Hand-over after visiting a builder of control cabinets for pumps and conveyors.

They need a three-pole, hand-operated load break switch as the machine's main switch. The body sits at the back of the cabinet, with a red handle on a yellow plate on the door. Volume is 50,000 a year.

**Electrical:** 415 V, 50 Hz, 80 A, 6 kV impulse and 1.5 kA for one second, to IEC 60947-3. Copper cables are 6 to 35 mm², tightened to 2 Nm.

**Operation**
- A quarter turn clockwise to ON, with at most 50 N at the grip.
- A slow or hesitant hand must not draw out the arc.
- At ON the door stays shut against a 300 N pull.
- If a contact has welded, 150 N on the grip must not bring the handle to OFF.

**Fitting**
- The body goes on a 35 x 7.5 top-hat rail, or on two M4 screws 22 mm apart across and 96 mm in height. Hand tools must be enough to exchange it.
- Body at most 80 mm wide, 120 high and 85 deep. Its front passes an inner cover's 46 mm high window.
- The door's outer face is 110 to 175 mm from the back plate, and fitters adapt the switch on site. The door may then stand 3 mm out in depth, and the two halves may meet 5 mm out of line.
- Door drilling is fixed: a 30 mm hole and four 4 mm holes on a 48 mm square, in sheet 1 to 3 mm thick. Neighbouring devices begin 75 mm from the axis.
- The complete set weighs at most 0.7 kg.

**Environment:** the door front is hosed down, so IP65 there. The body is IP20 with the door open.

**Cost:** they will pay about €26, so the set must leave our works for €12.

**Our means:** a mid-sized switchgear maker with die casting, turning, stamping, moulding, milling, plating and assembly. Regular suppliers cover forgings, rubber, springs, sheet metal, sintered parts, extrusions and fasteners.

## Design

**What the brief loads**

The electrical load is 80 A through three poles. The mechanical loads are 150 N on the grip with a welded contact, and 300 N on the locked door. I allow 3.5 A/mm² in copper.

**Breaking the current in a shallow body**

1. *Two breaks per pole.* A sprung bridge closes on two fixed contacts, with two gaps of 4 mm. A single break needs about 8 mm and a flexible joint. With 1.2 mm of overtravel its stroke is 9.2 mm instead of 5.2. On a 27° cam at 11.4 mm radius that is a 60° slope instead of 44°, and 1.8 times the torque for the same force, before friction.

2. *Copper.* The fixed contacts are 10.4 x 2.5 = 26 mm², or 3.1 A/mm². The bridge's waist is 11 x 2.5, less the 4.5 x 0.8 recess of its spring peg. That leaves 23.9 mm², or 3.35 A/mm², the highest in the path. Silver-nickel tips 6 mm across take the arc.

3. *Contact force.* Each bridge has its own spring of about 3.9 N/mm, compressed 7.2 mm at ON: 28 N, or 14 N per contact. The overtravel takes up wear.

4. *Arc.* A folded steel U stands round each break. Its back lies between the bridge's end and the fixed contact's riser, with 1.9 and 1.8 mm either side, so it splits the arc.

5. *Poles.* The pitch is 23.5 mm. Of the parts that are always live, the 16 mm terminal cages come nearest to the next pole's, 7.5 mm apart. The arc chutes stand only 3.3 mm apart, so moulded walls part the chambers.

**Taking the hand out of the switching**

6. *Mechanism in front of the poles.* Beside them, a 45 mm mechanism would make the body 117 mm wide against 80. In front, it forms the 45 mm nose that the cover window needs.

7. *Snap action.* A plain cam would follow a slow hand. A charged spring between handle and contacts would hide a weld unless a second, solid drive were added. I use a four-lobed star on the rotor, pressed by two rollers. Four springs of 8.8 N/mm go from 3.2 to 8.8 mm of compression, storing 4 x ½ x 8.8 x (8.8² − 3.2²) ≈ 1.2 J up to the crest at 45°. Loading the contact and carrier springs takes about 0.14 J; the rest is there for friction and speed.

8. *Lost motion in two places.* The shaft has about 29° of free turn in the handle's coupler, so past the crest the rotor runs ahead of the hand. The closing cams sit on a separate ring that lags the rotor by 20°. The tips therefore meet at about 57° and part at about 37°, each past the crest. With a lag of 28° they would part only at 29°, and 23° of free turn would let a hand that stops hold them 1 to 1.5 mm apart. Short of the crest, opening takes back only overtravel, and 6 mm of preload keeps 23 N on each bridge.

9. *Solid opening drive.* Cams on the rotor push the contact carrier back directly. A welded contact holds the carrier 4 mm up its 5.2 mm stroke, which stops the rotor about 11 + 27 x 4/5.2 ≈ 32°, plus 5° for the stud's width, or 37° short of OFF. The coupler's play takes 10 to 11°, shaft twist about 4° and the play in splines and sockets perhaps 3°, so the handle stays about 19° short.

10. *Cam materials.* Rotor and ring are PA6-GF30 and the carrier is PBT-GF30, unlike plastics that run on each other with grease. At €12 for the set, machined metal cams are out.

**Reaching a door at an unknown distance**

11. *Shaft.* At 150 N the ball, 55.3 mm from the axis, gives 8.3 Nm. In a 6 mm square bar that is 8300/(0.208 x 6³) = 185 MPa shear, equivalent to 320 MPa. A 5 mm bar would reach 553 MPa, about the yield of drawn C45. The bar stays soft so that a fitter can saw it.

12. *Coupling head.* A cross-pin would need accurate drilling on site. The zinc head instead clamps on the plain end with an M4 set screw. Die casting gives point, wings and socket in one shot, which the cost needs.

13. *Door lock.* The head's wings are 22 mm across. They pass a keyhole behind the door at OFF and lie across its 15 mm bore at ON, so the head is also the lock's bolt. If dry cams stall the rotor, the handle at OFF can leave it 10.5° short. A 10 mm slot would stop the wings beyond 7°; the keyhole's is 12 mm wide and passes them from about 13°, after the full gap at 16°.

14. *Handle.* A 44 mm arm would just meet 50 N at the estimated 2.2 Nm peak. I take 55.3 mm for margin. A longer arm, up to the 75 mm limit, would raise the abuse torque on everything behind it.

15. *Sealing.* A 3 mm foam gasket is squeezed to 2 mm by solid feet on the frame. An O-ring seals the coupler's stem.

**Body and mounting**

16. *Insulating shell.* Base, housing and cover are PA6-GF30 V0. Aluminium would need liners and roughly double the weight of the largest pieces. Four screws clamp all three.

17. *Rail or plate.* Fixed hooks and a sprung latch grip the rail; two diagonal lugs take the M4 screws.

**Making 50,000 a year**

- Injection moulding: base, housing, cover, terminal shrouds, latch, carrier, cam ring, rotor, sliders, and the door unit's frame, bezel, coupler, lever and interlock plate. It asks for draft, even walls, and 3° where mould halves shut on each other.
- Progressive stamping: contacts, bridges, arc chutes and terminal cages, each from one strip thickness. Contacts and bridges are silver plated after brazing.
- Pressing and sintering: contact tips, as flat discs.
- Die casting: collar and coupling head, then drilling; the head is tapped.
- Cold heading: detent rollers, axle and barrel in one.
- Sawn bar: shaft, cross-drilled and tapped M3.
- Steel-rule die: gasket, label and legend plate.
- Coiled to drawing: all springs.
- Bought: screws, 4 mm index balls and the 15.5 x 2 O-ring.

**Order of assembly**

1. Braze the tips to contacts and bridges.
2. Lay the cover face down. Add the sliders with rollers and springs, then rotor, cam ring and housing, greasing the cams.
3. Drop in the six contact and cage sets, the arc chutes and the carrier springs.
4. Load bridges and springs into the carrier and insert it.
5. Fit latch and spring to the base, close the body and drive four screws.
6. Add label and shrouds, then collar, shaft with head, and cross screw.
7. Build the door unit on the coupler: index springs and balls, O-ring, frame, gasket, interlock plate with its four screws, bezel, legend plate, lever and lever screw. On site the door goes between gasket and interlock plate.

**Check against the brief**

- 415 V, 80 A, 6 kV, 1.5 kA: to be tested, including temperature rise and breaking capacity.
- Cables and 2 Nm: the mouths are 10.4 x 9.3 mm, drafted to 10.2 x 9.1; clamping to be tested.
- Quarter turn clockwise: met, 90°. Red on yellow: met, a red lever on a yellow bezel and legend plate.
- 50 N at the grip: to be tested. The estimate is 40 N when greased; dry cams could exceed the limit, and would then need a longer arm, since weaker detent springs would stall sooner.
- Slow hand: met by geometry both ways, to be tested for friction. With poor grease the springs may stall after the tips touch, and the hand must finish the stroke. How much friction the springs can overcome there is still to be worked out. On opening, the full gap comes at 37 − 27 x 4/5.2 ≈ 16°. If the hand holds the handle still just past the crest, the free turn lets the rotor run on to 45 − 29 = 16°, and the play in splines and sockets adds to that. On closing it runs on to 45 + 29 = 74°, past the cams' top at 53 + 20 = 73°. The coupler takes up 10° before it drives toward OFF and 18° toward ON, so the hand still reaches the rotor to finish a stalled closing. The hollows in the cup's sides end early enough to leave 2.3 mm of wall beside the wings' room.
- 300 N on the door: the door first gives 5 to 7 mm, or up to 10 if it stands 3 mm out in depth, before the wings meet the keyhole plate; the lock alone doesn't keep it shut. This stays open: the buyer must be asked whether the door's own catch holds 300 N. If not, the door needs a stronger catch: the keyhole plate can come only 2 mm closer before a door 3 mm out in depth presses it on the wings. Strength is to be tested. The set screw's grip on a plain bar is the weak link, the price of sawing to length; if it slips, a cup point must replace the flat one. On a rail, the latch's 14° wedge carries about half the pull and belongs in the same test.
- Welded contact: the angle is met; strength is to be tested. A welded outer pole tilts the carrier and loads one stud with about 750 N along its travel and 8300/11.4 ≈ 730 N across it, 1050 N in all, before friction and the detent springs' help. The shaft's M3 cross hole, 3.3 mm inside the rotor's neck, also needs this test. Stresses at the stud's root and at that hole must be calculated first.
- Rail: met, 1.15 mm slots take its 1 mm lips and the hooks reach 1.5 mm behind. M4 screws: met, 4.5 mm slots at 22 x 96. Exchange with hand tools: met, by screwdrivers and a 3 mm hex key.
- Body size: met, 72 wide, 108 high over the lugs, 74 deep over the collar.
- Cover window: met, 45.2 mm over the label.
- Door at 110 to 175 mm: met; the uncut shaft reaches 195, and at 110 the interlock plate's back, at 93 or more, clears the collar at 74 (76.5 on a rail).
- Door 3 mm out in depth: met, 4 mm. Halves 5 mm out of line: missed if the offset lasts. The keyhole catches the point up to 8 mm aside, but the head then has only 0.3 mm of play in the coupler, so the shaft would have to bend; door and body must be lined up. To cure this, the shaft must be free to tilt in the rotor and collar, and the head in the coupler, yet with the door open it must not sag out of the keyhole's catch; the angle, and the play this adds with a welded contact, have to be worked out.
- Door drilling and sheet: met; the 28 mm cup passes the 30 mm hole, and the screws, on the 48 mm square, engage 10 to 12 mm.
- 75 mm to neighbours: met, the ball sweeps 66.5.
- 0.7 kg: met by the calculated 0.58.
- IP65: to be tested.
- IP20: to be tested, with and without cables. Behind a flush entry the cage would lie only 6.5 mm in, where a test finger can reach it. The shroud's wire entries therefore rise as 6 mm collars, which put the cage 12.5 mm in. The 12 mm finger's tip, rounded to 2 mm between faces 37° apart, fills the 9.3 mm mouth at 4.65/tan 18.5° − (2/sin 18.5° − 2) ≈ 9.6 mm and jams there. The latch reaches past the middle collar, which would otherwise stand before its screwdriver slot. Cables are stripped about 24 mm.
- €12: not costed; pieces and assembly have to be priced before release.

**To do next**

The model that follows doesn't have this change yet, and release waits for it.

1. The shaft's seats in rotor and collar, and the head's in the coupler: the brief asks for the 5 mm.

design.py (build123d, millimetres) builds the pieces and their assembly, and ends with product, the parts list, where each made piece names the folder of its shop programs. Its other words: bodies: what moves as one, the first standing still; joins: how the copies of a body hold; joints: a tree, each at 0 in the pose drawn; holds_by: the pair that keeps a setting, or hand, or load; stops: copies that meet at the end of a range; couples: gears, screws, belts and cables; followers: pushed along until they touch; springs: their two ends; order: each copy with the way it comes from, and how far; show: about six seconds of the product at work; stands: false if it is held, hung or bolted down; mounted: what a wall, door or bench holds; comes_out: pulls right out; pushed: stays until it is moved on; part_of: the larger machine; yearly: how many are made in a year; spec: the ratings, loads, sizes and flows of such a product; tools: tool points with their payload. Part 1 of 2:

FILE: design.py
"""Three-pole 80 A load break switch, base mounted, with extension shaft and door handle. It stands at OFF.

In the pieces x runs across the poles, y upward and z toward the door.
"""
from math import cos, radians, sin, sqrt, tan

from build123d import *


DRAFT, WALL, PLAY, SNAP_PLAY = 0.5, 2, 0.3, 0.2
SHUT_OFF = 3  # the lean of edges where a mould's halves shut on each other
VESTIGE = 0.6  # room for what is left of a moulding's gate
CUT = Mode.SUBTRACT
SCREW_HOLE, SCREW_WELL, PILOT = 3.2, 6.2, 2.4  # for 2.9 thread-forming screws

# Body; z from the mounting face
WIDTH, HEIGHT, DECK, PITCH = 72, 84, 43, 23.5
WAIST, END_W, END_H, END_FRONT, END_ROOF = 45.5, 68, 76, 41.2, 39.5
SEAM = 7
RAIL_W, RAIL_FLOOR, RAIL_SLOT, RAIL_GRIP = 35.3, 5, 1.15, 16  # top-hat rail IEC 60715, 35 x 7.5
HOOK_W, KEEL_W, KEEL_T, KEEL_BACK = 19, 20, 3, 0.5
RAIL_EASE = 2  # room behind the lower lip, so that a tilt of 2 degrees takes the body on or off its hooks
LUG_X, LUG_Y, LUG_W, LUG_TOP, LUG_T, LUG_SLOT = 11, 48, 26, 54, 2.8, (8, 4.5)  # M4 screws on 22 x 96
WINDOW_H, WINDOW_Z, SIGHT_Z = 5.4, 20, 31
SIDE_KEY_Y, SIDE_DIMPLE_Y, SIDE_KEY_Z = 10, 18, 16
BARB_Y, BARB_Z, BARB_W, BARB_H = 27.5, 15.5, 4, 0.9
SHROUD_H, SHROUD_WALL, ACCESS_D = 19, 1.6, 6.5
ENTRY_W, ENTRY_L, ENTRY_Z, ENTRY_RISE, SURROUND = 10.4, 9.3, 14.1, 6, 17  # the entries rise as collars, which stop a test finger short of the cage
PORT_D, PORT_Z, MARKER_L, MARKER_Z = 6.5, 27.5, 7, 36
RELIEFS = (13, 23.5), (25.5, DECK + 1)
FOOT_POCKET_W, FOOT_POCKET_X, RIB_X, RIB_Y, RIB_L, RIB_H = 23, 20.5, 2, 28.7, 14, 4
TIE_Y, TIE_SEAT, TIE_BOSS = 18.5, 14, 9  # housing screws

# Rail latch
LATCH_W, LATCH_EARS, LATCH_LIP, LATCH_L, LATCH_TRAVEL = 10, 13, 7, 38.3, 3.6  # its slot lies beyond the middle wire entry's collar
LATCH_NOSE, LATCH_SEAT, LIP_Y, PEG_L = 15.6, 5, 24.5, 3

# Current path
BAR_W, BAR_T, BAR_R = 10.4, 2.5, 2
BAR_END, RISER_Y, BAR_TIP, BAR_Z, CONTACT_Z = 36.6, 18, 6.5, 19.1, 32
LINTEL = BAR_Z - PLAY  # the top of a wire mouth, which stands before the bar's end
MOUTH_W = 15.4  # the housing's notch for a wire mouth, at the seam
TIP_D, TIP_T, TIP_Y, SEAT_Y = 6, 1, 10, 11.5
GAP, OVERTRAVEL = 4, 1.2
STROKE = GAP + OVERTRAVEL
BRIDGE_L, BRIDGE_W, BRIDGE_WAIST, BRIDGE_R, NOTCH_L, NOTCH_R, PEG_D, PEG_H = 27, 13, 11, 2, 10, 0.4, 4.5, 0.8
BRIDGE_Z = CONTACT_Z - 2 * TIP_T - GAP - BAR_T
TERMINAL_Y, CLAMP_TRAVEL = 29.5, 9.1  # cage clamp IEC 60947-1, 6 to 35 mm2, 2 Nm
TERMINAL_D, TERMINAL_PITCH, TERMINAL_SCREW = 5, 0.8, 16
CAGE_W, CAGE_H, CAGE_L, CAGE_T, CAGE_R = 16, 17.6, 12, 2.5, 1.25
CHUTE_W, CHUTE_L, CHUTE_H, CHUTE_T, CHUTE_R = 20.2, 6.9, 8, 0.8, 1.2
CHUTE_Y, CHUTE_Z, CHUTE_RIB = 9.3, 22, 1.5

# Carrier
CARRIER_L, CARRIER_T, CARRIER_H, BEAM = 67, 9, 22, 3
GATE_Z = 12.5  # where a bridge's wide ends pass through its window
FLAG_H, FIN_T, FIN_W = 28, 1.5, 14.8
HORN_X, HORN_T, HORN_R, HORN_SLOT = 13.3, 4.5, 3, 6.4
STUD_D, STUD_TIP, STUD_Z, STUD_LEAN = 5, 4.2, 38.8, 42  # the taper keeps the opening cam's force near the root
STUD_ROOT_R, STUD_TIP_R = (1.3, 1.7), (1.8, 1.9)
SPRING_CUP_X, SPRING_CUP_L = 24, 11

# Mechanism; z from the deck, angles from OFF
NOSE_W, NOSE_H, NOSE_D, NOSE_R = 71.5, 45, 18, 2  # for a cover window 46 high, DIN 43880
ROOF = NOSE_D - WALL
WELL_D, WELL_Z, RING_Z, SPIGOT_D = 26.6, -7, -6.8, 14.8
STUD_WAY = 28, 10.3  # the well's widening for the carrier's studs, at the deck
TRACK_IN, TRACK_OUT = 9.8, 13
CAM_Z, DWELL, RAMP = -1.5, 11, 27  # the rotor's opening cams
CLOSING = (24, 0.6), (44, 4.4), (53, CAM_Z - RING_Z)  # the ring's closing cams: angle and height of toe, knee and top
LOST_TURN, TOOTH, HEEL = 20, 90, 15  # the ring lags the rotor, so the tips meet at 57 and part at 37, each past the crest at 45
DISC_Z = CAM_Z + STROKE
STAR_Z = DISC_Z + WALL
DISC_D, STAR_ROOT, STAR_MID, STAR_TIP, STAR_R = 26.6, 10.6, 14.4, 17.2, 2
STOP_R, STOP_ARC, BED_L = 17.8, 29, 20
ROLLER_D, ROLLER_L, AXLE_D, AXLE_L = 7, 8, 2.5, 11.6
SLIDER_W, SLIDER_H, SLIDER_L, SLIDER_FRONT, SLIDER_SEAT, DETENT_Y = 31.6, 12, 12.4, 0.9, 0.6, 9.8  # both ends clear a gate vestige
CHANNEL_L, CHANNEL_X = 21, 24
HUB_D, HUB_Z = 20, 21
NECK_D, NECK_Z, BORE_Z, SOCKET_Z = 13, 29.3, 17.5, 11
COLLAR_D, COLLAR_L, COLLAR_FLAT, CROSS_Z, CROSS_D = 18, 10, 8.3, 26, 3.2
CROSS_ROOM = 4  # the rotor's cross hole is wide, so that the screw carries no torque
LABEL_T, LABEL_W, LABEL_DROP = 0.2, 16.5, 18.5

# Door unit; z from the back of its frame
DOOR, PLATE, PLATE_R, FRAME_D, FRAME_FLOOR, BEZEL_D = 197, 64, 6, 8.5, 3, 9
LEGEND, LEGEND_R, LEGEND_T, TOWER_D = 59, 3, 1, 24
FIXING, FIXING_D, DOOR_HOLE = 48, 4, 30  # door drilling: four holes on a square round one, sheet 1 to 3 thick
FIXING_BOSS, FIXING_PILOT, FIXING_DEPTH = 7.2, 2.9, 13  # for 3.5 thread-forming screws
CLIP_X, CLIP_T, CLIP_W, CLIP_BARB, CLIP_Z = 24, 2.5, 6, 1, 2
GASKET, GASKET_T, GASKET_HOLE, SQUEEZE = 62, 3, 7.6, 1
LOCK, LOCK_R, LOCK_T, LOCK_DEPTH, LOCK_FLOOR, LOCK_LEAD, KEYHOLE_D, KEYWAY = 57, 4.5, 3, 10, 4, 2, 15, (12, 23)  # the keyway also passes a rotor that stalls 10.5 degrees short of OFF
CUP_D, CUP_Z, CUP_FLOOR, SHOULDER, FLUTE = 28, -11.5, 9.6, 12.1, (22, 86)
STEM_D, STEM_END, SPLINE_L, KEY_W, MASTER_KEY, KEY_R, END_PLAY = 16, 37, 12, 2.8, 4, 3.7, 0.1
DOG_L, DOG_W, DOG_Z, DOG_ANGLE = 39, 8, 1, 135
INDEX_D, INDEX_R, DIMPLE = 4, 15.8, 0.7
RING_D, CORD, GLAND_D = 15.5, 2, 19.2  # O-ring on the stem, squeezed by a fifth
GLAND_L, LEAD_L, LEAD_ANGLE, LEAD_R = 2.7, 1.5, 20, 0.3  # its seat and lead-in, ISO 3601-2
GLAND_Z = SHOULDER + END_PLAY + LEAD_L
SHAFT, SHAFT_R = 6, 0.5
SOCKET = SHAFT + 0.45  # at the mouth; the draft leaves 0.1 of play at the floor
FREE_TURN = -10, 18  # the shaft turns freely between these angles in the coupler, and so runs ahead of the hand
HEAD_D, HEAD_L, HEAD_SOCKET, POINT_D, WING_D, WING_T, WING_L, SET_D = 14, 20, 13, 2, 22, 7.5, 8, 4
HEAD_Z, DOOR_TRAVEL = -8, 30  # the door may stand 4 nearer or further
SHAFT_Z = DECK + SOCKET_Z
SHAFT_L = DOOR + HEAD_Z + HEAD_SOCKET - SHAFT_Z

# Lever; z from the back of its skirt
LEVER_Z = FRAME_D + BEZEL_D + 3
SKIRT_D, SKIRT_H, BOSS_D, BOSS_TIP, BOSS_H = 38, 6, 25, 20, 29.5
ARM_Z, ARM_RISE, ARM_L, ARM_D, ARM_TIP, BALL_D = 15, 24, 60.5, 14.5, 10.5, 22.5
STEM_TOP = STEM_END - LEVER_Z
LEVER_WALL, ARM_WALL, GROOVE_W, GROOVE_Z, RIM_D, RIM_Z = 3, 4, 4, 23.5, 19.5, 6.3

# Springs: wire, outside, active coils, free length, fitted length
CONTACT_SPRING = (0.9, 7, 7.5, 19.5, BRIDGE_Z - SEAM - BEAM)
CARRIER_SPRING = (0.5, 5.5, 8, 17, DECK - WALL - SEAM - CARRIER_H)
DETENT_SPRING = (1.3, 9.5, 6, 21.3, 18.1)
LATCH_SPRING = (0.6, 4, 12, 17, 14)
INDEX_SPRING = (0.6, 4, 4.5, 8, 6.5)


def both(x, y):
    return [(x, y), (-x, -y)]


def four(x, y):
    return both(x, y) + both(-x, y)


def poles(y):
    return [(x, side * y) for side in (1, -1) for x in POLES]


def flanks(x, y):
    return [(pole + side * x, at) for pole, at in poles(y) for side in (1, -1)]


def polar(r, angle):
    return r * cos(radians(angle)), r * sin(radians(angle))


def spread(length, angle=SHUT_OFF):
    """What a width gains over a length when both its sides lean."""
    return 2 * length * tan(radians(angle))


POLES, BETWEEN = (-PITCH, 0, PITCH), PITCH / 2
TIES, FIXINGS = four(BETWEEN, TIE_Y), four(FIXING / 2, FIXING / 2)
FLANK = ThreePointArc(polar(STAR_ROOT, 0), polar(STAR_MID, 22.5), polar(STAR_TIP, 45))
ROLLER_X = FLANK.arc_center.X + sqrt((FLANK.radius + ROLLER_D / 2) ** 2 - FLANK.arc_center.Y ** 2)
INDEXES, INDEX_Z = both(*polar(INDEX_R, DOG_ANGLE)), SHOULDER + END_PLAY + DIMPLE - INDEX_D / 2
INDEX_SEAT = INDEX_Z - sqrt((INDEX_D / 2) ** 2 - (INDEX_SPRING[1] / 2 - INDEX_SPRING[0]) ** 2) - INDEX_SPRING[4]
ARM = Plane((0, 0, ARM_Z)).rotated((0, -ARM_RISE, 0))
BALL = ARM.from_local_coords((ARM_L, 0, 0))

# Middle lines of the bent strips
BAR_LINE = [(y - TERMINAL_Y, z - BAR_Z + BAR_T / 2) for y, z in
            [(BAR_END, BAR_Z), (RISER_Y + BAR_T / 2, BAR_Z), (RISER_Y + BAR_T / 2, CONTACT_Z), (BAR_TIP, CONTACT_Z)]]
CAGE_X, CAGE_LAP = (CAGE_W - CAGE_T) / 2, CAGE_H - CAGE_T / 2
CAGE_TOP = CAGE_LAP + CAGE_T + 0.05
CAGE_LINE = [(CAGE_X - CAGE_T, CAGE_LAP), (-CAGE_X, CAGE_LAP), (-CAGE_X, CAGE_T / 2), (CAGE_X, CAGE_T / 2), (CAGE_X, CAGE_TOP), (-CAGE_X, CAGE_TOP)]
CHUTE_X, CHUTE_BACK = (CHUTE_W - CHUTE_T) / 2, CHUTE_L - CHUTE_T / 2
CHUTE_LINE = [(-CHUTE_X, 0), (-CHUTE_X, CHUTE_BACK), (CHUTE_X, CHUTE_BACK), (CHUTE_X, 0)]
LABEL_X = (NOSE_W + LABEL_T) / 2
LABEL_LINE = [(-LABEL_X, -LABEL_DROP), (-LABEL_X, LABEL_T / 2), (LABEL_X, LABEL_T / 2), (LABEL_X, -LABEL_DROP)]


def pad(outline, z0, z1, at=((0, 0),), mode=Mode.ADD, draft=DRAFT, ease=0, lean=None):
    """Extrudes an outline from z0 to z1 at each place, with draft toward z1; ease rounds the edges there.

    lean names an axis: the two end faces along it take the shut-off angle.
    """
    way = 1 if z1 > z0 else -1
    solid = extrude(outline, abs(z1 - z0), dir=(0, 0, way), mode=Mode.PRIVATE).solid()
    if draft:
        solid = solid.draft(solid.faces().filter_by(Plane.XY, reverse=True), Plane.XY, way * draft)
    if lean:
        ends = solid.faces().sort_by(lean)
        solid = solid.draft([ends[0], ends[-1]], Plane.XY, way * SHUT_OFF)
    if ease:
        solid = solid.fillet(ease, solid.faces().sort_by(Axis.Z, reverse=way > 0)[0].edges())
    with Locations(*[(x, y, z0) for x, y in at]):
        add(solid, mode=mode)


def block(w, h, z0, z1, at=((0, 0),), mode=Mode.ADD, r=0, draft=DRAFT, ease=0, lean=None):
    """A drafted wall or pocket."""
    with BuildSketch() as outline:
        RectangleRounded(w, h, r) if r else Rectangle(w, h)
    pad(outline.sketch, z0, z1, at, mode, draft, ease, lean)


def post(d, z0, z1, at=((0, 0),), mode=Mode.ADD, draft=DRAFT, ease=0):
    """A drafted boss or hole."""
    with BuildSketch() as outline:
        Circle(d / 2)
    pad(outline.sketch, z0, z1, at, mode, draft, ease)


def strip(plane, line, thickness, radius, width):
    """A strip bent along its middle line."""
    with BuildSketch(plane) as section:
        with BuildLine():
            FilletPolyline(line, radius=radius + thickness / 2)
        trace(line_width=thickness)
    extrude(section.sketch, width / 2, dir=plane.z_dir, both=True)


def sector(inner, outer, start, end):
    """A part of a ring, between two angles."""
    with BuildSketch() as outline:
        with BuildLine():
            arcs = [CenterArc((0, 0), r, start, end - start) for r in (inner, outer)]
            for at in (0, 1):
                Line(arcs[0] @ at, arcs[1] @ at)
        make_face()
    return outline.sketch


def ramp(inner, start, end, depth):
    """A helical cam face from one (angle, z) to another, with its depth of material above it."""
    (a0, z0), (a1, z1) = start, end
    with BuildSketch(Plane.XZ.rotated((0, 0, a0))) as section:
        with Locations(((inner + TRACK_OUT) / 2, z0 + depth / 2)):
            Rectangle(TRACK_OUT - inner, abs(depth))
    helix = Edge.make_helix((z1 - z0) * 360 / (a1 - a0), z1 - z0, TRACK_OUT, (0, 0, z0)).rotate(Axis.Z, a0)
    sweep(section.sketch, helix, is_frenet=True)


def make_base():
    with BuildPart() as base:
        block(WIDTH, WAIST, RAIL_FLOOR, SEAM, r=1, draft=0)
        block(END_W, END_H, RAIL_FLOOR, SEAM, r=1, draft=0)
        block(WIDTH, WAIST, RAIL_FLOOR, 0, r=1)
        block(END_W, END_H, RAIL_FLOOR, 0, r=1)
        # Lugs
        with BuildSketch() as lug:
            root, shoulder = END_H / 2 - 1, HEIGHT / 2
            Polygon((-LUG_W / 2, root), (LUG_W / 2, root), (LUG_W / 2, shoulder), (0, LUG_TOP + 2), (-LUG_W / 2, shoulder), align=None)
            fillet(lug.vertices().sort_by(Axis.Y)[-1], 4.3)
            with Locations((0, LUG_Y)):
                SlotOverall(*LUG_SLOT, rotation=90, mode=CUT)
        ear = extrude(amount=LUG_T, mode=Mode.PRIVATE)
        with PolarLocations(LUG_X, 2):
            add(ear)
        # Rail recess, eased along its lower wall, a keel at each end that lies in the rail's trough, and two fixed hooks
        block(WIDTH + 2, RAIL_W + 0.1, 0, RAIL_FLOOR, mode=CUT)
        lip, eased = RAIL_FLOOR - RAIL_SLOT, RAIL_W / 2 + RAIL_EASE
        with BuildSketch(Plane.YZ):
            Polygon((-eased - 1, 0), (0, 0), (0, lip), (-eased, lip), align=None)
        extrude(amount=WIDTH, both=True, mode=CUT)
        for x, y in both((WIDTH - KEEL_T) / 2, 0):
            loft([Pos(x, y, RAIL_FLOOR) * Face.make_rect(KEEL_T, KEEL_W), Pos(x, y, KEEL_BACK) * Face.make_rect(KEEL_T - 0.2, KEEL_W - 5)], ruled=True)
        block(HOOK_W, 3, lip, 0, [(s * (WIDTH - HOOK_W - 1) / 2, RAIL_GRIP + 1.5) for s in (1, -1)])
        # Coring, and the latch's channel, lips and spring peg
        channel = LATCH_EARS + 2 * PLAY
        for side, edge in ((-1, eased + 1), (1, RAIL_W / 2)):
            foot_y, foot_h = side * (END_H / 2 + edge) / 2, END_H / 2 - edge - 2 * WALL
            block(FOOT_POCKET_W, foot_h, 0, RAIL_FLOOR, [(s * FOOT_POCKET_X, foot_y) for s in (1, -1)], CUT, r=1, ease=0.5)
        block(channel, foot_h, 0, RAIL_FLOOR, [(0, foot_y)], CUT, r=1, ease=0.5)
        block(channel, 40, 0, RAIL_FLOOR, [(0, -RAIL_GRIP - 20)], CUT)
        block(3, LATCH_LIP, 0, WALL, [(s * (LATCH_W / 2 + 1.7), -LIP_Y) for s in (1, -1)], draft=0)
        block(3.8, PEG_L, RAIL_FLOOR, 1, [(0, -LATCH_NOSE - LATCH_SEAT - LATCH_SPRING[4] - PEG_L / 2)])
        # Cradles for the fixed contacts, rests for the arc chutes, wire mouths, and creepage ribs beside the partitions
        block(BAR_W - PLAY, 3, SEAM, BAR_Z + 1, poles(TERMINAL_Y - CAGE_L / 2 - 1.7))
        with Locations(*[Location((x, y, BAR_Z), 0 if y > 0 else 180) for x, y in poles(TERMINAL_Y)]):
            add(make_fixed_contact(), mode=CUT)
        block(BAR_W, WALL, SEAM, CHUTE_Z, poles(CHUTE_Y + CHUTE_BACK))
        block(MOUTH_W - 0.4, WALL, SEAM, LINTEL, poles((END_H - WALL) / 2), lean=Axis.X)
        block(ENTRY_W, 3, LINTEL, SEAM + CAGE_T, poles((END_H - WALL) / 2), CUT)
        for x in (BETWEEN - RIB_X, BETWEEN + RIB_X):
            block(1.3, RIB_L, SEAM, SEAM + RIB_H, four(x, RIB_Y))
            block(1.3, RIB_L / 2 - 1, SEAM, TIE_SEAT + WALL + RIB_H, four(x, RIB_Y - RIB_L / 4 - 0.5))
        post(7, SEAM, SEAM - VESTIGE, mode=CUT, draft=30)  # clears the carrier's gate vestige
        # Screw wells keep the heads away from the rail
        post(TIE_BOSS, SEAM, TIE_SEAT + WALL, TIES)
        post(SCREW_WELL, 0, TIE_SEAT, TIES, CUT)
        post(SCREW_HOLE, TIE_SEAT, TIE_SEAT + WALL, TIES, CUT, draft=0)
    return base.part


def make_latch():
    """Origin at the nose, on the spring's axis"""
    back, front, catch = PLAY - LUG_T, RAIL_FLOOR - LUG_T - 0.2, RAIL_FLOOR - 1.3 - LUG_T
    shoulder = HEIGHT / 2 - SHROUD_WALL - LATCH_TRAVEL - LATCH_NOSE  # meets the lower shroud
    window = LATCH_SPRING[4] + PEG_L
    with BuildPart() as latch:
        # The nose is a wedge of 14 degrees, which the spring drives home behind the rail's lip
        with BuildSketch(Plane.YZ):
            Polygon((0, catch), (-2, catch + 0.5), (-2, front), (-shoulder, front), (-shoulder, 0), (-LATCH_L, 0),
                    (-LATCH_L, back), (-3.4, back), (0, catch - 0.6), align=None)
        extrude(amount=LATCH_W / 2, both=True)
        block(LATCH_EARS, LATCH_LIP, WALL + 0.1 - LUG_T, front, [(0, LATCH_NOSE - LIP_Y)], draft=0)
        block(LATCH_SPRING[1] + 0.4, window, back, front, [(0, -LATCH_SEAT - window / 2)], CUT, draft=0)
        block(6, 2, back, 0, [(0, 3 - LATCH_L)], CUT, draft=0)  # for a screwdriver
        with BuildSketch(Plane.XZ.offset(LATCH_SEAT)):
            Circle(1.2)
        extrude(amount=2, taper=8)
    return latch.part


def wire_notches():
    """The openings in the housing's end walls that take the base's wire mouths"""
    with BuildPart() as notches:
        block(MOUTH_W, WALL + 3, SEAM, LINTEL, poles((END_H - WALL) / 2), draft=SHUT_OFF)
    return notches.part


def make_housing():
    inside, seat, ribs = DECK - WALL, CONTACT_Z + BAR_T, CONTACT_Z + 1
    with BuildPart() as housing:
        block(WIDTH, WAIST, SEAM, DECK, r=1)
        block(END_W, END_H, SEAM, END_FRONT, r=1)
        # Three chambers; each vents past its own cages to the wire entries, and a wall keeps the gas off the screw holes
        block(WIDTH - 2 * WALL, WAIST - 2 * WALL, SEAM, inside, mode=CUT, r=1, ease=0.5)
        block(END_W - 2 * WALL + 0.2, END_H - 2 * WALL, SEAM, END_ROOF, mode=CUT, r=1, ease=0.5)
        block(2.6, END_H - WALL, inside, SEAM, both(BETWEEN, 0))
        block(END_W - WALL, 2.6, END_ROOF, BAR_Z + 5, both(0, RISER_Y + BAR_T + 1.5))
        for y, z in ((TERMINAL_Y - 3.7, TIE_SEAT + WALL + RIB_H + 1), (TERMINAL_Y + 3.7, SEAM + RIB_H + 1)):
            block(PITCH - CAGE_W - 0.2, 1.6, END_ROOF, z, four(BETWEEN, y))
        # Guides for the carrier and pips for its springs
        block(4, CARRIER_T + 0.7, SEAM, seat, both(BETWEEN, 0), CUT)
        block(WIDTH - WALL, 1.6, inside, ribs, both(0, BAR_TIP - 0.9))
        block(4, 1.6, inside, CHUTE_Z, four(CARRIER_L / 2 - 0.5, BAR_TIP - 0.9))
        post(4.2, inside, inside - 4, both(PITCH, 0), draft=3)
        # Ribs before, behind and over each arc chute
        block(4, CHUTE_RIB, inside, CHUTE_Z, flanks(CHUTE_X - 0.5, CHUTE_Y - CHUTE_RIB / 2))
        block(5, CHUTE_RIB, inside, CHUTE_Z, flanks(CHUTE_X - 1, CHUTE_Y + CHUTE_L + CHUTE_RIB / 2))
        block(4.4, WALL, inside, CHUTE_Z + CHUTE_H + 0.1, flanks(CHUTE_X - 0.7, SEAT_Y))
        # Seats for the fixed contacts; the end wall covers their ends
        block(BAR_W + 4, WALL, inside, ribs, poles(SEAT_Y))
        block(BAR_W + PLAY, 3, CONTACT_Z, seat, poles(SEAT_Y), CUT)
        add(wire_notches(), mode=CUT)
        block(BAR_W + PLAY, 2, LINTEL, BAR_Z + BAR_T, poles(BAR_END - 0.9), CUT)
        post(ACCESS_D + 1.5, END_ROOF, END_FRONT, poles(TERMINAL_Y), CUT, draft=0)
        # Screw tubes
        post(7, inside, TIE_SEAT + WALL, TIES)
        post(TIE_BOSS + PLAY, SEAM, TIE_SEAT + WALL, TIES, CUT)
        post(3.7, TIE_SEAT + WALL, DECK, TIES, CUT)
        # Well for the cam ring, with its thrust face, stops and spigot, and slots for the carrier's horns, studs and fins
        floor = DECK + WELL_Z
        post(WELL_D + 3.4, inside, seat)
        post(WELL_D, DECK, floor, mode=CUT)
        block(*STUD_WAY, DECK, floor, mode=CUT, draft=SHUT_OFF)
        post(2 * (TRACK_IN - PLAY) - 0.4, floor, DECK + RING_Z)
        post(SPIGOT_D, floor, DECK + SOCKET_Z - WALL - 0.5)
        post(SPIGOT_D - 2 * WALL, DECK + SOCKET_Z, floor, mode=CUT)
        with PolarLocations(0, 2, DWELL + TOOTH):
            pad(sector(TRACK_IN + 0.5, TRACK_OUT + 1, 0, HEEL), floor, DECK + CAM_Z - 1)
        block(HORN_SLOT, CARRIER_T + 0.5, ribs, DECK, both(HORN_X + (HORN_SLOT - 0.5) / 2, 0), CUT)
        block(4, CARRIER_T, seat, floor, both(TRACK_IN - PLAY + 2, 0), CUT)
        block(FIN_T + 0.5, FIN_W + 0.5, ribs, inside, both(HORN_X + FIN_T / 2, 0), CUT)
        # On the deck: the sliders' beds, whose inner ends stop the rotor, and the cover's locators
        block(BED_L, 3, DECK, DECK + DISC_Z, four((DISC_D + BED_L) / 2, DETENT_Y))
        block(12, 1.5, DECK, DECK + 2, both(0, NOSE_H / 2 - WALL - 0.85))
        # Sides: windows for the position flags, keys for an add-on pole, barbs for the shrouds
        block(WALL + 0.4, WINDOW_H, WINDOW_Z, SIGHT_Z, both(WIDTH / 2, 0), CUT, draft=0)
        block(2 * WALL + 1, WINDOW_H, SIGHT_Z, inside, both(WIDTH / 2, 0), CUT, draft=0)
        block(1.5, 4, SEAM, SIDE_KEY_Z, both(-WIDTH / 2, SIDE_KEY_Y), CUT, draft=0)
        block(1.5, 2.5, SIDE_KEY_Z - 2.5, SIDE_KEY_Z, both(WIDTH / 2, SIDE_DIMPLE_Y), CUT, draft=0)
        with BuildSketch(Plane.XY.offset(BARB_Z)):
            x = END_W / 2
            Polygon((x - 0.2, BARB_Y), (x + BARB_H, BARB_Y), (x + BARB_H, BARB_Y + 0.4), (x - 0.2, BARB_Y + 2.4), align=None)
            mirror(about=Plane.YZ)
            mirror(about=Plane.XZ)
        extrude(amount=BARB_W / 2, dir=(0, 0, 1), both=True)
    return housing.part


def make_shroud():
    """Origin at the back of its top face; z upward, the front toward -y."""
    with BuildPart() as shroud:
        block(WIDTH, DECK, -SHROUD_H, 0, [(0, -DECK / 2)])
        fillet([e for e in shroud.edges() if e.center().Y < -1 and e.center().Z > 1 - SHROUD_H], 1.5)
        block(END_W + 2 * PLAY, 2 * (DECK - SHROUD_WALL), -SHROUD_H, -SHROUD_WALL, mode=CUT)
        entries, rest = [(x, -ENTRY_Z) for x in POLES], (END_H - HEIGHT) / 2
        block(ENTRY_W + 3, ENTRY_L + 3, -SHROUD_WALL, rest, entries, r=2)
        block(SURROUND, SURROUND, 0, -0.4, entries, CUT, r=1)
        block(ENTRY_W + 3, ENTRY_L + 3, -1, ENTRY_RISE, entries, r=2)
        block(ENTRY_W, ENTRY_L, ENTRY_RISE, rest, entries, CUT, r=1)
        post(PORT_D, 0, -SHROUD_WALL, [(x, -PORT_Z) for x in POLES], CUT)
        block(ENTRY_W, MARKER_L, 0, -0.4, [(x, -MARKER_Z) for x in POLES], CUT, r=1)
        # Notch for the lug and the latch
        left, right = -LATCH_W / 2 - 1, LUG_X + LUG_W / 2 + PLAY
        block(right - left, 2 * LUG_T + 0.4, 0, -SHROUD_WALL, [((left + right) / 2, 0)], CUT, draft=0)
        # Screwdriver holes, and slits between the poles
        with BuildSketch(Plane.XZ.offset(DECK)):
            with Locations(*[(x, TERMINAL_Y - HEIGHT / 2) for x in POLES]):
                Circle(ACCESS_D / 2)
            with Locations(*both(BETWEEN, 0)):
                Rectangle(2, SHROUD_H, align=(Align.CENTER, Align.MAX))
        extrude(amount=-WALL, mode=CUT)
        # Cheeks: snap windows, and two reliefs along the lower edge
        catch = BARB_Y - HEIGHT / 2 - SNAP_PLAY
        block(WIDTH, BARB_W + PLAY, catch, catch + 2.4, [(0, -BARB_Z)], CUT, draft=0)
        for start, end in RELIEFS:
            block(6, end - start, -SHROUD_H, 2.5 - SHROUD_H, [(s * WIDTH / 2, -(start + end) / 2) for s in (1, -1)], CUT, draft=0)
    return shroud.part


def make_fixed_contact():
    """Origin on the clamping face, under the terminal screw"""
    with BuildPart() as contact:
        strip(Plane.YZ, BAR_LINE, BAR_T, BAR_R, BAR_W)
    return contact.part


def make_cage():
    """The thread runs through both lapped ends and locks them"""
    with BuildPart() as cage:
        strip(Plane.XZ, CAGE_LINE, CAGE_T, CAGE_R, CAGE_L)
        with Locations((0, 0, CAGE_H)):
            Cylinder(TERMINAL_D / 2, 3 * CAGE_T, mode=CUT)
    return cage.part


def make_bridge():
    """The waist rides in the carrier's window, the half-sheared peg in the spring"""
    with BuildPart() as bridge:
        with BuildSketch() as blank:
            Rectangle(BRIDGE_W, BRIDGE_L)
            Rectangle(BRIDGE_W, NOTCH_L, mode=CUT)
            Rectangle(BRIDGE_WAIST, BRIDGE_L)
            fillet(blank.vertices().filter_by_position(Axis.Y, -TIP_Y, TIP_Y), NOTCH_R)
            fillet([v for v in blank.vertices() if abs(v.Y) > TIP_Y], BRIDGE_R)
        extrude(amount=BAR_T)
        post(PEG_D, 0, -PEG_H, draft=0)
        post(PEG_D, BAR_T, BAR_T - PEG_H, mode=CUT, draft=0)
    return bridge.part


def make_tip():
    with BuildPart() as tip:
        post(TIP_D, 0, TIP_T, draft=0)
        chamfer(tip.edges().sort_by(Axis.Z)[-1], 0.3)
    return tip.part


def make_chute():
    """A steel U round a break: it draws the arc off the tips, splits it in two and cools it"""
    with BuildPart() as chute:
        strip(Plane.XY, CHUTE_LINE, CHUTE_T, CHUTE_R, CHUTE_H)
    return chute.part


def stud_section(d, back_r, front_r):
    """A rounded rhombus about a circle; its flanks lie along the cams' flats and ramps"""
    half = radians(STUD_LEAN + DRAFT) / 2
    long, short = d / 2 / sin(half), d / 2 / cos(half)
    with BuildSketch() as section:
        Polygon((long, 0), (0, short), (-long, 0), (0, -short))
        for x, r in ((0, d / 2), (-long, back_r), (long, front_r)):
            fillet(section.vertices().filter_by_position(Axis.X, x - 0.1, x + 0.1), r)
    return section.sketch


def make_carrier():
    """Origin at the middle of its back edge; y toward the door"""
    half, stud, start = CARRIER_T / 2, STUD_Z - SEAM, (Align.CENTER, Align.MIN)
    with BuildPart() as carrier:
        # Two horns reach the cams; the tall ends shut the outer chambers and show in the side windows as position flags
        with BuildSketch(mode=Mode.PRIVATE) as outline:
            Rectangle(CARRIER_L, FLAG_H, align=start)
            Rectangle(2 * (HORN_X + HORN_T), stud + STUD_D / 2, align=start)
            with Locations((0, CARRIER_H)):
                Rectangle(2 * HORN_X, stud, align=start, mode=CUT)
            fillet([outline.vertices().sort_by_distance((s * (HORN_X + HORN_T), FLAG_H))[0] for s in (1, -1)], HORN_R)
        pad(outline.sketch, 0, half)
        with BuildSketch(mode=Mode.PRIVATE) as opening:
            with Locations((0, BEAM)):
                Rectangle(BRIDGE_W + PLAY, GATE_Z + BAR_T / 2 + PLAY - BEAM, align=start)
                Rectangle(BRIDGE_WAIST + PLAY, CARRIER_H - 2 * BEAM, align=start)
        pad(opening.sketch, half, 0, [(x, 0) for x in POLES], CUT)
        block(4, CARRIER_H - 2 * BEAM, half, 1.5, [(s * (BETWEEN - 1.2), CARRIER_H / 2) for s in (1, -1)], CUT, r=1)
        # Fins overlap the partitions, so that no gas passes from pole to pole
        block(FIN_T, FLAG_H, 0, FIN_W / 2, [(s * (HORN_X + FIN_T / 2), FLAG_H / 2) for s in (1, -1)])
        mirror(about=Plane.XY)
        # Studs for the cams, cups for the carrier springs, pips inside all springs
        for s in (1, -1):
            for x, d, ends in ((HORN_X + 0.5, STUD_D - 0.1, STUD_ROOT_R), (TRACK_IN, STUD_TIP, STUD_TIP_R)):
                with BuildSketch(Plane.YZ.offset(s * x)):
                    with Locations((stud + (d - STUD_D) / 2, 0)):
                        add(stud_section(d, *ends), rotation=s * ((STUD_LEAN - DRAFT) / 2 - 90))
            loft(ruled=True)
        with BuildSketch(Plane.ZX.offset(FLAG_H + HORN_R)):
            with Locations(*both(0, SPRING_CUP_X)):
                RectangleRounded(CARRIER_SPRING[1] + 0.8, SPRING_CUP_L, 1)
        extrude(amount=CARRIER_H - FLAG_H - HORN_R, taper=1, mode=CUT)
        for y, d, places in ((BEAM, PEG_D + 0.5, POLES), (CARRIER_H, 4.2, (-PITCH, PITCH))):
            with BuildSketch(Plane.ZX.offset(y - 0.5)):
                with Locations(*[(0, x) for x in places]):
                    Circle(d / 2)
            extrude(amount=2, taper=10)
    return carrier.part


def make_cam_ring():
    """It lifts the carrier's studs to close, and holds them on two flats"""
    hub, top, end = TRACK_IN - PLAY, DISC_Z - RING_Z - PLAY, DWELL + TOOTH
    flat, height = CLOSING[-1]
    with BuildPart() as ring:
        for low, high in zip(CLOSING, CLOSING[1:]):
            ramp(hub - 1, low, high, -height)
        split(bisect_by=Plane.XY)
        pad(sector(hub - 1, TRACK_OUT, flat, end), 0, height, draft=0)
        # The rotor drives the tooth; the heel meets the housing at OFF and keeps the ring from overrunning at ON
        pad(sector(hub - 3, hub, DWELL, end), 0, top)
        pad(sector(hub - 1, TRACK_OUT, end - HEEL, end), 0, top)
        add(ring.part.rotate(Axis.Z, 180))
        post(2 * hub, 0, height - 0.2)
        for mouth in (0, top):
            post(SPIGOT_D + 0.25, mouth, height - 0.2, mode=CUT)
        with PolarLocations(0, 2):
            pad(sector(hub - 0.2, TRACK_OUT - 1.8, flat - 5, end - 10), 0, height - 2.2, mode=CUT, draft=1)
    return ring.part


def make_rotor():
    back = DWELL + TOOTH + LOST_TURN - 180
    with BuildPart() as rotor:
        # Two face cams force the carrier open, each a helical ramp and a flat that holds OFF; their ends drive the ring
        ramp(TRACK_IN, (DWELL, CAM_Z), (DWELL + RAMP, DISC_Z), STROKE + 1)
        split(bisect_by=Plane.XY.offset(DISC_Z + 0.5), keep=Keep.BOTTOM)
        pad(sector(TRACK_IN - 3, TRACK_OUT, back, DWELL), DISC_Z + 0.5, CAM_Z, draft=0)
        # Disc with two stop lugs
        with BuildSketch(mode=Mode.PRIVATE) as lug:
            add(sector(TRACK_OUT - 1, STOP_R, back, back + STOP_ARC))
            Rectangle(DISC_D, DISC_D, mode=Mode.INTERSECT)
        pad(lug.sketch, STAR_Z, 0.5)
        post(3, CAM_Z, DISC_Z, [polar(TRACK_OUT - 0.5, -45)], CUT)
        add(rotor.part.rotate(Axis.Z, 180))
        post(DISC_D, DISC_Z, STAR_Z, draft=0)
        # Detent star
        with BuildSketch(mode=Mode.PRIVATE) as star:
            with BuildLine():
                add([flank.rotate(Axis.Z, a) for flank in (FLANK, FLANK.mirror(Plane.XZ)) for a in range(0, 360, 90)])
            make_face()
            fillet(star.vertices(), STAR_R)
        pad(star.sketch, STAR_Z, ROOF)
        post(3.5, ROOF, STAR_Z, four(*polar(HUB_D / 2 + 2.3, 45)), CUT)
        # Hub, neck and the shaft's square socket
        post(HUB_D, ROOF, HUB_Z, ease=0.8)
        post(NECK_D, HUB_Z, NECK_Z, draft=1)
        post(SPIGOT_D + 0.1, CAM_Z, BORE_Z, mode=CUT, ease=0.5)
        post(NECK_D - 1.2, BORE_Z, SOCKET_Z - WALL, ease=0.8)
        block(SOCKET, SOCKET, NECK_Z, SOCKET_Z, mode=CUT)
        with Locations(Plane.XZ.shift_origin((0, 0, CROSS_Z))):
            Cylinder(CROSS_ROOM / 2, HUB_D, mode=CUT)
    return rotor.part


def make_slider():
    """Origin at the centre of its roller, z outward; a spring lies in a pocket on each side"""
    with BuildPart() as slider:
        block(SLIDER_W, SLIDER_H, SLIDER_L, -SLIDER_FRONT, r=4)
        post(DETENT_SPRING[1] + 0.45, SLIDER_L, SLIDER_SEAT, both(DETENT_Y, 0), CUT)
        block(ROLLER_D + 2 * PLAY, ROLLER_L + PLAY, -SLIDER_FRONT, ROLLER_D / 2 + 0.4, mode=CUT, r=0.8, ease=0.7)
        block(ROLLER_D, ROLLER_L + PLAY, SLIDER_L, ROLLER_D / 2 + 0.4 + WALL, mode=CUT, r=1, ease=0.8)
        with BuildSketch(Plane.XZ):
            SlotCenterPoint((0, -1), (0, 0.04), AXLE_D + 0.08)
        extrude(amount=SLIDER_H, both=True, mode=CUT)
    return slider.part


def make_roller():
    """Its axle ends turn in the slider's cheeks"""
    with BuildPart() as roller:
        post(ROLLER_D, 0, ROLLER_L / 2, draft=0, ease=0.4)
        post(AXLE_D, 0, AXLE_L / 2, draft=0, ease=0.2)
        mirror(about=Plane.XY)
    return roller.part


def make_cover():
    with BuildPart() as cover:
        block(NOSE_W, NOSE_H, 0, NOSE_D, r=NOSE_R, ease=0.8)
        block(NOSE_W - 2 * WALL, NOSE_H - 2 * WALL, 0, ROOF, mode=CUT, r=1, ease=0.5)
        post(HUB_D + PLAY, ROOF, NOSE_D, mode=CUT, draft=0)
        # Slider channels and screw bosses
        block(CHANNEL_L, 1.6, ROOF, DISC_Z, four(CHANNEL_X, SLIDER_W / 2 + 0.95))
        post(6.4, ROOF, 0, TIES)
        post(PILOT, 0, ROOF, TIES, CUT)
    return cover.part


def make_label():
    with BuildPart() as label:
        strip(Plane.XZ, LABEL_LINE, LABEL_T, NOSE_R, LABEL_W)
    return label.part


def collar_casting():
    with BuildPart() as collar:
        post(COLLAR_D, 0, COLLAR_L, draft=1, ease=0.8)
        block(COLLAR_D, 4, COLLAR_L, 0, [(0, COLLAR_FLAT + 1.9)], CUT, draft=1)  # seat for the screw's head
        post(NECK_D + 0.3, 0, NECK_Z - HUB_Z + 0.2, mode=CUT, draft=1.5, ease=0.4)
        block(SHAFT + PLAY, SHAFT + 1, COLLAR_L - WALL, COLLAR_L, mode=CUT, r=0.4, draft=2)  # lets the screw draw the shaft tight to the rotor's neck
    return collar.part


def make_collar():
    with BuildPart() as collar:
        add(collar_casting())
        with Locations(Plane.XZ.shift_origin((0, 0, CROSS_Z - HUB_Z))):
            Cylinder(CROSS_D / 2, HUB_D, mode=CUT)
    return collar.part


def make_shaft():
    """The door end is plain, and is sawn to the cabinet's depth"""
    with BuildPart() as shaft:
        block(SHAFT, SHAFT, 0, SHAFT_L, r=SHAFT_R, draft=0)
        with Locations(Plane.XZ.shift_origin((0, 0, CROSS_Z - SOCKET_Z))):
            Cylinder(1.5, 2 * SHAFT, mode=CUT)  # M3
    return shaft.part


def head_casting():
    """Its point finds the keyhole; its two wings take the coupler's drive and lock the door"""
    with BuildPart() as head:
        block(WING_T, WING_D + 2, 0, HEAD_L, draft=1)
        post(HEAD_D, 0, HEAD_L, draft=1)
        with BuildSketch(Plane.XZ):
            Polygon((0, 0), (WING_D / 2, 0), (WING_D / 2 - 0.2, WING_L), (POINT_D / 2, HEAD_L), (0, HEAD_L), align=None)
        revolve(mode=Mode.INTERSECT)
        block(SHAFT + 0.65, SHAFT + 0.65, 0, HEAD_SOCKET, mode=CUT, r=SHAFT_R + 0.2, draft=1.2)
        post(4, HEAD_SOCKET, HEAD_SOCKET + 2.5, mode=CUT, draft=10, ease=0.5)
        post(3, 0, WING_L, [(0, -HEAD_D / 2)], CUT, draft=2, ease=0.5)
    return head.part


def make_head():
    with BuildPart() as head:
        add(head_casting())
        with Locations(Plane.XZ.offset(-WING_D / 2)):
            with Locations((0, WING_L / 2)):
                Cylinder(SET_D / 2, WING_D, mode=CUT)
    return head.part


def make_interlock_plate():
    """Origin on the face that lies against the door; the head's wings pass the keyhole at OFF only"""
    back, lead = -LOCK_DEPTH - LOCK_FLOOR, LOCK_LEAD
    with BuildPart() as plate:
        block(LOCK, LOCK, 0, -LOCK_T, r=LOCK_R, draft=1)
        post(DOOR_HOLE + 5, 0, back, draft=1, ease=2)
        fillet(plate.edges(Select.NEW), 1.5)
        post(DOOR_HOLE, 0, -LOCK_DEPTH, mode=CUT, draft=1, ease=0.8)
        post(FIXING_D, 0, -LOCK_T, FIXINGS, CUT)
        post(KEYHOLE_D, -LOCK_DEPTH, back, mode=CUT)
        block(*KEYWAY, -LOCK_DEPTH, back, mode=CUT, r=2)
        post(KEYHOLE_D + 2 * lead, back, back + lead + 0.5, mode=CUT, draft=45)
        block(*(size + 2 * lead for size in KEYWAY), back, back + lead + 0.5, mode=CUT, r=2 + lead, draft=45)
    return plate.part


def make_gasket():
    """At its free thickness; the door squeezes it by a third"""
    with BuildPart() as gasket:
        with BuildSketch():
            RectangleRounded(GASKET, GASKET, PLATE_R)
            Circle(DOOR_HOLE / 2, mode=CUT)
            with Locations(*FIXINGS):
                Circle(GASKET_HOLE / 2, mode=CUT)
        extrude(amount=GASKET_T)
    return gasket.part


def dog_sweep(wall):
    """The quarter turn that the coupler's dogs may make, with a wall round it"""
    corner = (DOG_W + DOG_L) / 2 + wall
    with BuildSketch() as quarters:
        Circle(DOG_L / 2 + PLAY + wall)
        with Locations(*both(corner, corner)):
            Rectangle(DOG_L, DOG_L, mode=CUT)
        Circle((CUP_D + PLAY) / 2 + wall)
    return quarters.sketch.rotate(Axis.Z, DOG_ANGLE)


def make_frame():
    shoulder, top = SHOULDER + END_PLAY, LEVER_Z - PLAY
    with BuildPart() as frame:
        block(PLATE, PLATE, FRAME_D, 0, r=PLATE_R, draft=1)
        # Lip for the bezel, bearing tower with the coupler's stops and the O-ring's seat, ledges for the clips
        block(PLATE - 2 * WALL - PLAY, PLATE - 2 * WALL - PLAY, FRAME_D, FRAME_D + 1.5, r=PLATE_R - WALL, draft=3)
        block(PLATE - 6.6, PLATE - 6.6, FRAME_D + 1.5, FRAME_FLOOR, mode=CUT, r=3, ease=0.4)
        pad(dog_sweep(WALL), FRAME_FLOOR, shoulder + WALL, draft=1)
        fillet(frame.edges(Select.LAST).group_by(Axis.Z)[0], 1.2)
        post(TOWER_D, shoulder, top)
        fillet(frame.edges(Select.NEW), 0.5)
        pad(dog_sweep(0), 0, shoulder, mode=CUT, draft=1)
        with PolarLocations(0, 2, DOG_ANGLE - 45):  # clears the coupler's gate vestige
            pad(sector(CUP_D / 2, DOG_L / 2 + PLAY + VESTIGE, -52, 52), 0, FRAME_FLOOR, mode=CUT, draft=1)
        with BuildSketch(Plane.XZ) as gland:
            bore, mouth, floor = GLAND_D / 2, (GLAND_D + spread(LEAD_L, LEAD_ANGLE)) / 2, GLAND_Z + GLAND_L
            Polygon((0, 0), (mouth + 1, shoulder), (mouth, shoulder), (bore, GLAND_Z), (bore, floor), (0, floor), align=None)
            fillet(gland.vertices().filter_by_position(Axis.X, 1, mouth + 0.5), LEAD_R)
        revolve(mode=CUT)
        post(STEM_D + 0.25, shoulder, top, mode=CUT)
        with Locations(*[(x, y, INDEX_Z) for x, y in four(*INDEXES[0])]):
            Sphere(INDEX_D / 2 + 0.03, rotation=(90, 0, 0), mode=CUT)  # dimples for OFF and ON
        block(CLIP_T + 0.4, CLIP_W + PLAY, 0, FRAME_FLOOR, both(CLIP_X - CLIP_BARB, 0), CUT, draft=0)
        block(CLIP_T + 3, CLIP_W + 2, 0, CLIP_Z, both(CLIP_X, 0), CUT)
        # Blind bosses for the door screws; their feet stand on the door and set the gasket's squeeze
        post(FIXING_BOSS, FRAME_FLOOR, FIXING_DEPTH + 1.2, FIXINGS, ease=0.5)
        fillet(frame.edges(Select.LAST).group_by(Axis.Z)[0], 0.5)
        post(FIXING_BOSS, 0, SQUEEZE - GASKET_T, FIXINGS)
        post(FIXING_PILOT, SQUEEZE - GASKET_T, FIXING_DEPTH, FIXINGS, CUT)
    return frame.part


def clip_width(z):
    """A clip widens from the frame's floor toward its root."""
    return CLIP_W + spread(z + FRAME_D - FRAME_FLOOR)


def clip_windows():
    """The openings over the barbs of the bezel's clips; their sides lean with the clips' edges"""
    catch, face = CLIP_Z - FRAME_D - SNAP_PLAY, CLIP_X + CLIP_T / 2 - CLIP_BARB
    with BuildPart() as windows:
        block(2 * (face + 3), clip_width(BEZEL_D), BEZEL_D, catch, draft=SHUT_OFF)
        block(2 * face, PLATE, BEZEL_D, catch, mode=CUT, draft=-DRAFT)
    return windows.part


def make_bezel():
    inside = BEZEL_D - LEGEND_T - WALL
    with BuildPart() as bezel:
        block(PLATE, PLATE, 0, BEZEL_D, r=PLATE_R, draft=3, ease=1.2)
        block(PLATE - 2 * WALL, PLATE - 2 * WALL, 0, inside, mode=CUT, r=PLATE_R - WALL, draft=3, ease=0.8)
        block(LEGEND + PLAY, LEGEND + PLAY, BEZEL_D, BEZEL_D - LEGEND_T, mode=CUT, r=LEGEND_R)
        post(TOWER_D + PLAY, inside, BEZEL_D, mode=CUT, draft=0)
        # Two clips
        block(CLIP_T, clip_width(inside), inside, PLAY - FRAME_D, both(CLIP_X, 0), lean=Axis.Y)
        tips = bezel.edges().group_by(Axis.Z)[0].sort_by(Axis.X)
        chamfer([tips[0], tips[-1]], 1)
        add(clip_windows(), mode=CUT)
    return bezel.part


def make_legend_plate():
    with BuildPart() as legend:
        with BuildSketch():
            RectangleRounded(LEGEND, LEGEND, LEGEND_R)
            Circle((TOWER_D + PLAY) / 2, mode=CUT)
        extrude(amount=LEGEND_T)
    return legend.part


def flutes():
    """What is cored out of the sides of the coupler's cup"""
    outline = sector(HEAD_D / 2 + PLAY + 2.8, CUP_D / 2 + 1, *FLUTE)
    with BuildPart() as hollows:
        with PolarLocations(0, 2):
            pad(outline, DOG_Z, CUP_FLOOR, draft=SHUT_OFF)
            pad(outline, DOG_Z, CUP_Z, draft=-DRAFT)
    return hollows.part


def make_coupler():
    """A cup for the head's wings and two stop dogs that carry the index balls; splines for the lever in front"""
    bore, splines = HEAD_D + 2 * PLAY, STEM_END - SPLINE_L
    with BuildPart() as coupler:
        with BuildSketch(mode=Mode.PRIVATE) as dogs:
            Circle(DOG_L / 2)
            Rectangle(DOG_L + 1, DOG_W, mode=Mode.INTERSECT)
            Circle(CUP_D / 2)
        pad(dogs.sketch, DOG_Z, SHOULDER, draft=1)
        post(CUP_D, DOG_Z, CUP_Z, draft=1)
        post(STEM_D, SHOULDER, STEM_END)
        post(GLAND_D - PLAY, SHOULDER, GLAND_Z)  # carries the O-ring past the lead-in and keeps it in its seat
        post(INDEX_D + PLAY, SHOULDER, INDEX_SEAT, both(INDEX_R, 0), CUT)
        # The wings enter only with lever and switch both at OFF
        with BuildSketch(mode=Mode.PRIVATE) as room:
            for angle in FREE_TURN:
                Rectangle(WING_T + PLAY, CUP_D, rotation=angle - DOG_ANGLE)
            Circle(WING_D / 2 + 0.5, mode=Mode.INTERSECT)
            Circle(bore / 2)
        pad(room.sketch, CUP_Z, CUP_FLOOR, mode=CUT)
        post(bore + 2, CUP_Z, CUP_Z + 2, mode=CUT, draft=30)
        post(bore - 0.6, CUP_FLOOR, CUP_FLOOR + 3.5, mode=CUT, draft=38)
        post(9, CUP_FLOOR, splines - 2.5, mode=CUT, ease=1)
        add(flutes(), mode=CUT)
        with Locations(Rot(0, 0, -DOG_ANGLE)):
            block(6, KEY_W + 0.4, STEM_END, splines, [(KEY_R + 2.6, 0)], CUT)
            block(6, MASTER_KEY + 0.4, STEM_END, splines, [(-KEY_R - 2.6, 0)], CUT)
            block(KEY_W + 0.4, 6, STEM_END, splines, both(0, KEY_R + 2.6), CUT)
        post(PILOT, STEM_END, splines, mode=CUT)
    return coupler.part


def arm_hollow():
    """What is cored out of the back of the lever's arm"""
    root = SKIRT_D / 2 + 0.5
    with BuildPart() as hollow:
        block(BALL.X - root, GROOVE_W, GROOVE_Z, BALL.Z + 4, [((BALL.X + root) / 2, 0)], r=1)
        split(bisect_by=ARM.rotated((0, 2, 0)).offset(ARM_D / 2 - ARM_WALL), keep=Keep.BOTTOM)
        with BuildSketch(Plane.YZ.offset(BALL.X)):
            with Locations((0, GROOVE_Z + 0.4)):
                RectangleRounded(GROOVE_W + 2.5, 13, 0.8, align=(Align.CENTER, Align.MAX))
        extrude(amount=BOSS_D / 2 - BALL.X, taper=DRAFT)
    return hollow.part

def make_lever():
    inside = BOSS_H - LEVER_WALL
    with BuildPart() as lever:
        with BuildSketch(Plane.YZ) as profile:
            Polygon((0, 0), (SKIRT_D / 2, 0), (SKIRT_D / 2 - 0.5, SKIRT_H), (BOSS_D / 2, SKIRT_H + 1.5), (BOSS_TIP / 2, BOSS_H), (0, BOSS_H), align=None)
            for corner, radius in zip(profile.vertices().sort_by(Axis.X)[2:5], (1, 2.5, 4.5)):
                fillet(profile.vertices().sort_by_distance(corner)[0], radius)
        revolve()
        with Locations(ARM * Pos(ARM_L / 2, 0, 0)):
            Cone(ARM_D / 2, ARM_TIP / 2, ARM_L, rotation=(0, 90, 0))
        with Locations(ARM * Pos(ARM_L, 0, 0)):
            Sphere(BALL_D / 2, rotation=(0, 90, 0))
        fillet(lever.edges(Select.NEW), 2)
        with BuildSketch():
            with Locations((1 - SKIRT_D / 2, 0)):
                RectangleRounded(3, 3, 0.5, rotation=45)  # pointer
        extrude(amount=WALL)
        # Arm and ball are hollow from behind
        add(arm_hollow(), mode=CUT)
        with BuildSketch(Plane.YZ.shift_origin((0, 0, BALL.Z)).offset(BALL.X)):
            with BuildLine():
                dome = CenterArc((0, 0), BALL_D / 2 - LEVER_WALL, 1, 89)
                side = PolarLine(dome @ 0, BALL_D, -89)
                Polyline(dome @ 1, (0, (side @ 1).Y), side @ 1)
            make_face()
        revolve(axis=Axis(BALL, (0, 0, 1)), mode=CUT)
        post(RIM_D, BALL.Z - BALL_D, BALL.Z - RIM_Z, [(BALL.X, 0)], CUT)  # blunts the ball's rim
        # Hollow skirt, bore with four keys, one wider so that it fits one way, and the screw's well
        with BuildSketch(Plane.YZ) as groove:
            inner, outer = STEM_D / 2 + 2.5, SKIRT_D / 2 - 2.5
            Polygon((inner, 0), (outer, 0), (outer - 0.5, SKIRT_H - 2.5), (inner + 0.2, SKIRT_H - 1), align=None)
            fillet(groove.vertices().sort_by(Axis.Y)[-2:], 1.8)
        revolve(mode=CUT)
        post(STEM_D + 0.1, 0, inside, mode=CUT)
        block(5, KEY_W + PLAY, inside, STEM_TOP - SPLINE_L + 0.5, [(KEY_R + 2.3, 0)])
        block(5, MASTER_KEY + PLAY, inside, STEM_TOP - SPLINE_L + 0.5, [(-KEY_R - 2.3, 0)])
        block(KEY_W + PLAY, 5, inside, STEM_TOP - SPLINE_L + 0.5, both(0, KEY_R + 2.3))
        post(9.5, inside, STEM_TOP)
        post(SCREW_WELL, BOSS_H, STEM_TOP + LEVER_WALL, mode=CUT)
        post(SCREW_HOLE, STEM_TOP, STEM_TOP + LEVER_WALL, mode=CUT, draft=0)
    return lever.part


def make_spring(wire, outer, coils, free, fitted):
    """A coil spring as a tube of its fitted length"""
    with BuildPart() as spring:
        with BuildSketch():
            Circle(outer / 2)
            Circle(outer / 2 - wire, mode=CUT)
        extrude(amount=fitted)
    return spring.part


def make_screw(d, length, head_d, head_h):
    """A pan head screw with a cross recess."""
    with BuildPart() as screw:
        post(head_d, 0, head_h, draft=0, ease=head_h / 2)
        post(d, 0, -length, draft=0)
        block(d, d / 5, head_h, head_h / 2, mode=CUT, draft=0)
        block(d / 5, d, head_h, head_h / 2, mode=CUT, draft=0)
    return screw.part


def make_terminal_screw():
    """ISO 7380 M5 x 16; its low head stays out of a finger's reach."""
    with BuildPart() as screw:
        with BuildSketch(Plane.XZ):
            with BuildLine():
                dome = RadiusArc((1.9, 2.75), (4.75, 0.4), 5.2)
                Polyline(dome @ 1, (4.75, 0), (0, 0), (0, 2.75), dome @ 0)
            make_face()
        revolve()
        post(TERMINAL_D, 0, -TERMINAL_SCREW, draft=0)
        with BuildSketch(Plane.XY.offset(2.75)):
            RegularPolygon(1.5, 6, major_radius=False)
        extrude(amount=-2, mode=CUT)
    return screw.part


def make_set_screw():
    """ISO 4026 M4 x 8"""
    with BuildPart() as screw:
        post(SET_D, 0, (SHAFT - WING_D) / 2, draft=0)
        chamfer(screw.edges().sort_by(Axis.Z)[0], 0.5)
        with BuildSketch():
            RegularPolygon(SET_D / 4, 6, major_radius=False)
        extrude(amount=-2.5, mode=CUT)
    return screw.part


def make_ball():
    with BuildPart() as ball:
        Sphere(INDEX_D / 2)
    return ball.part
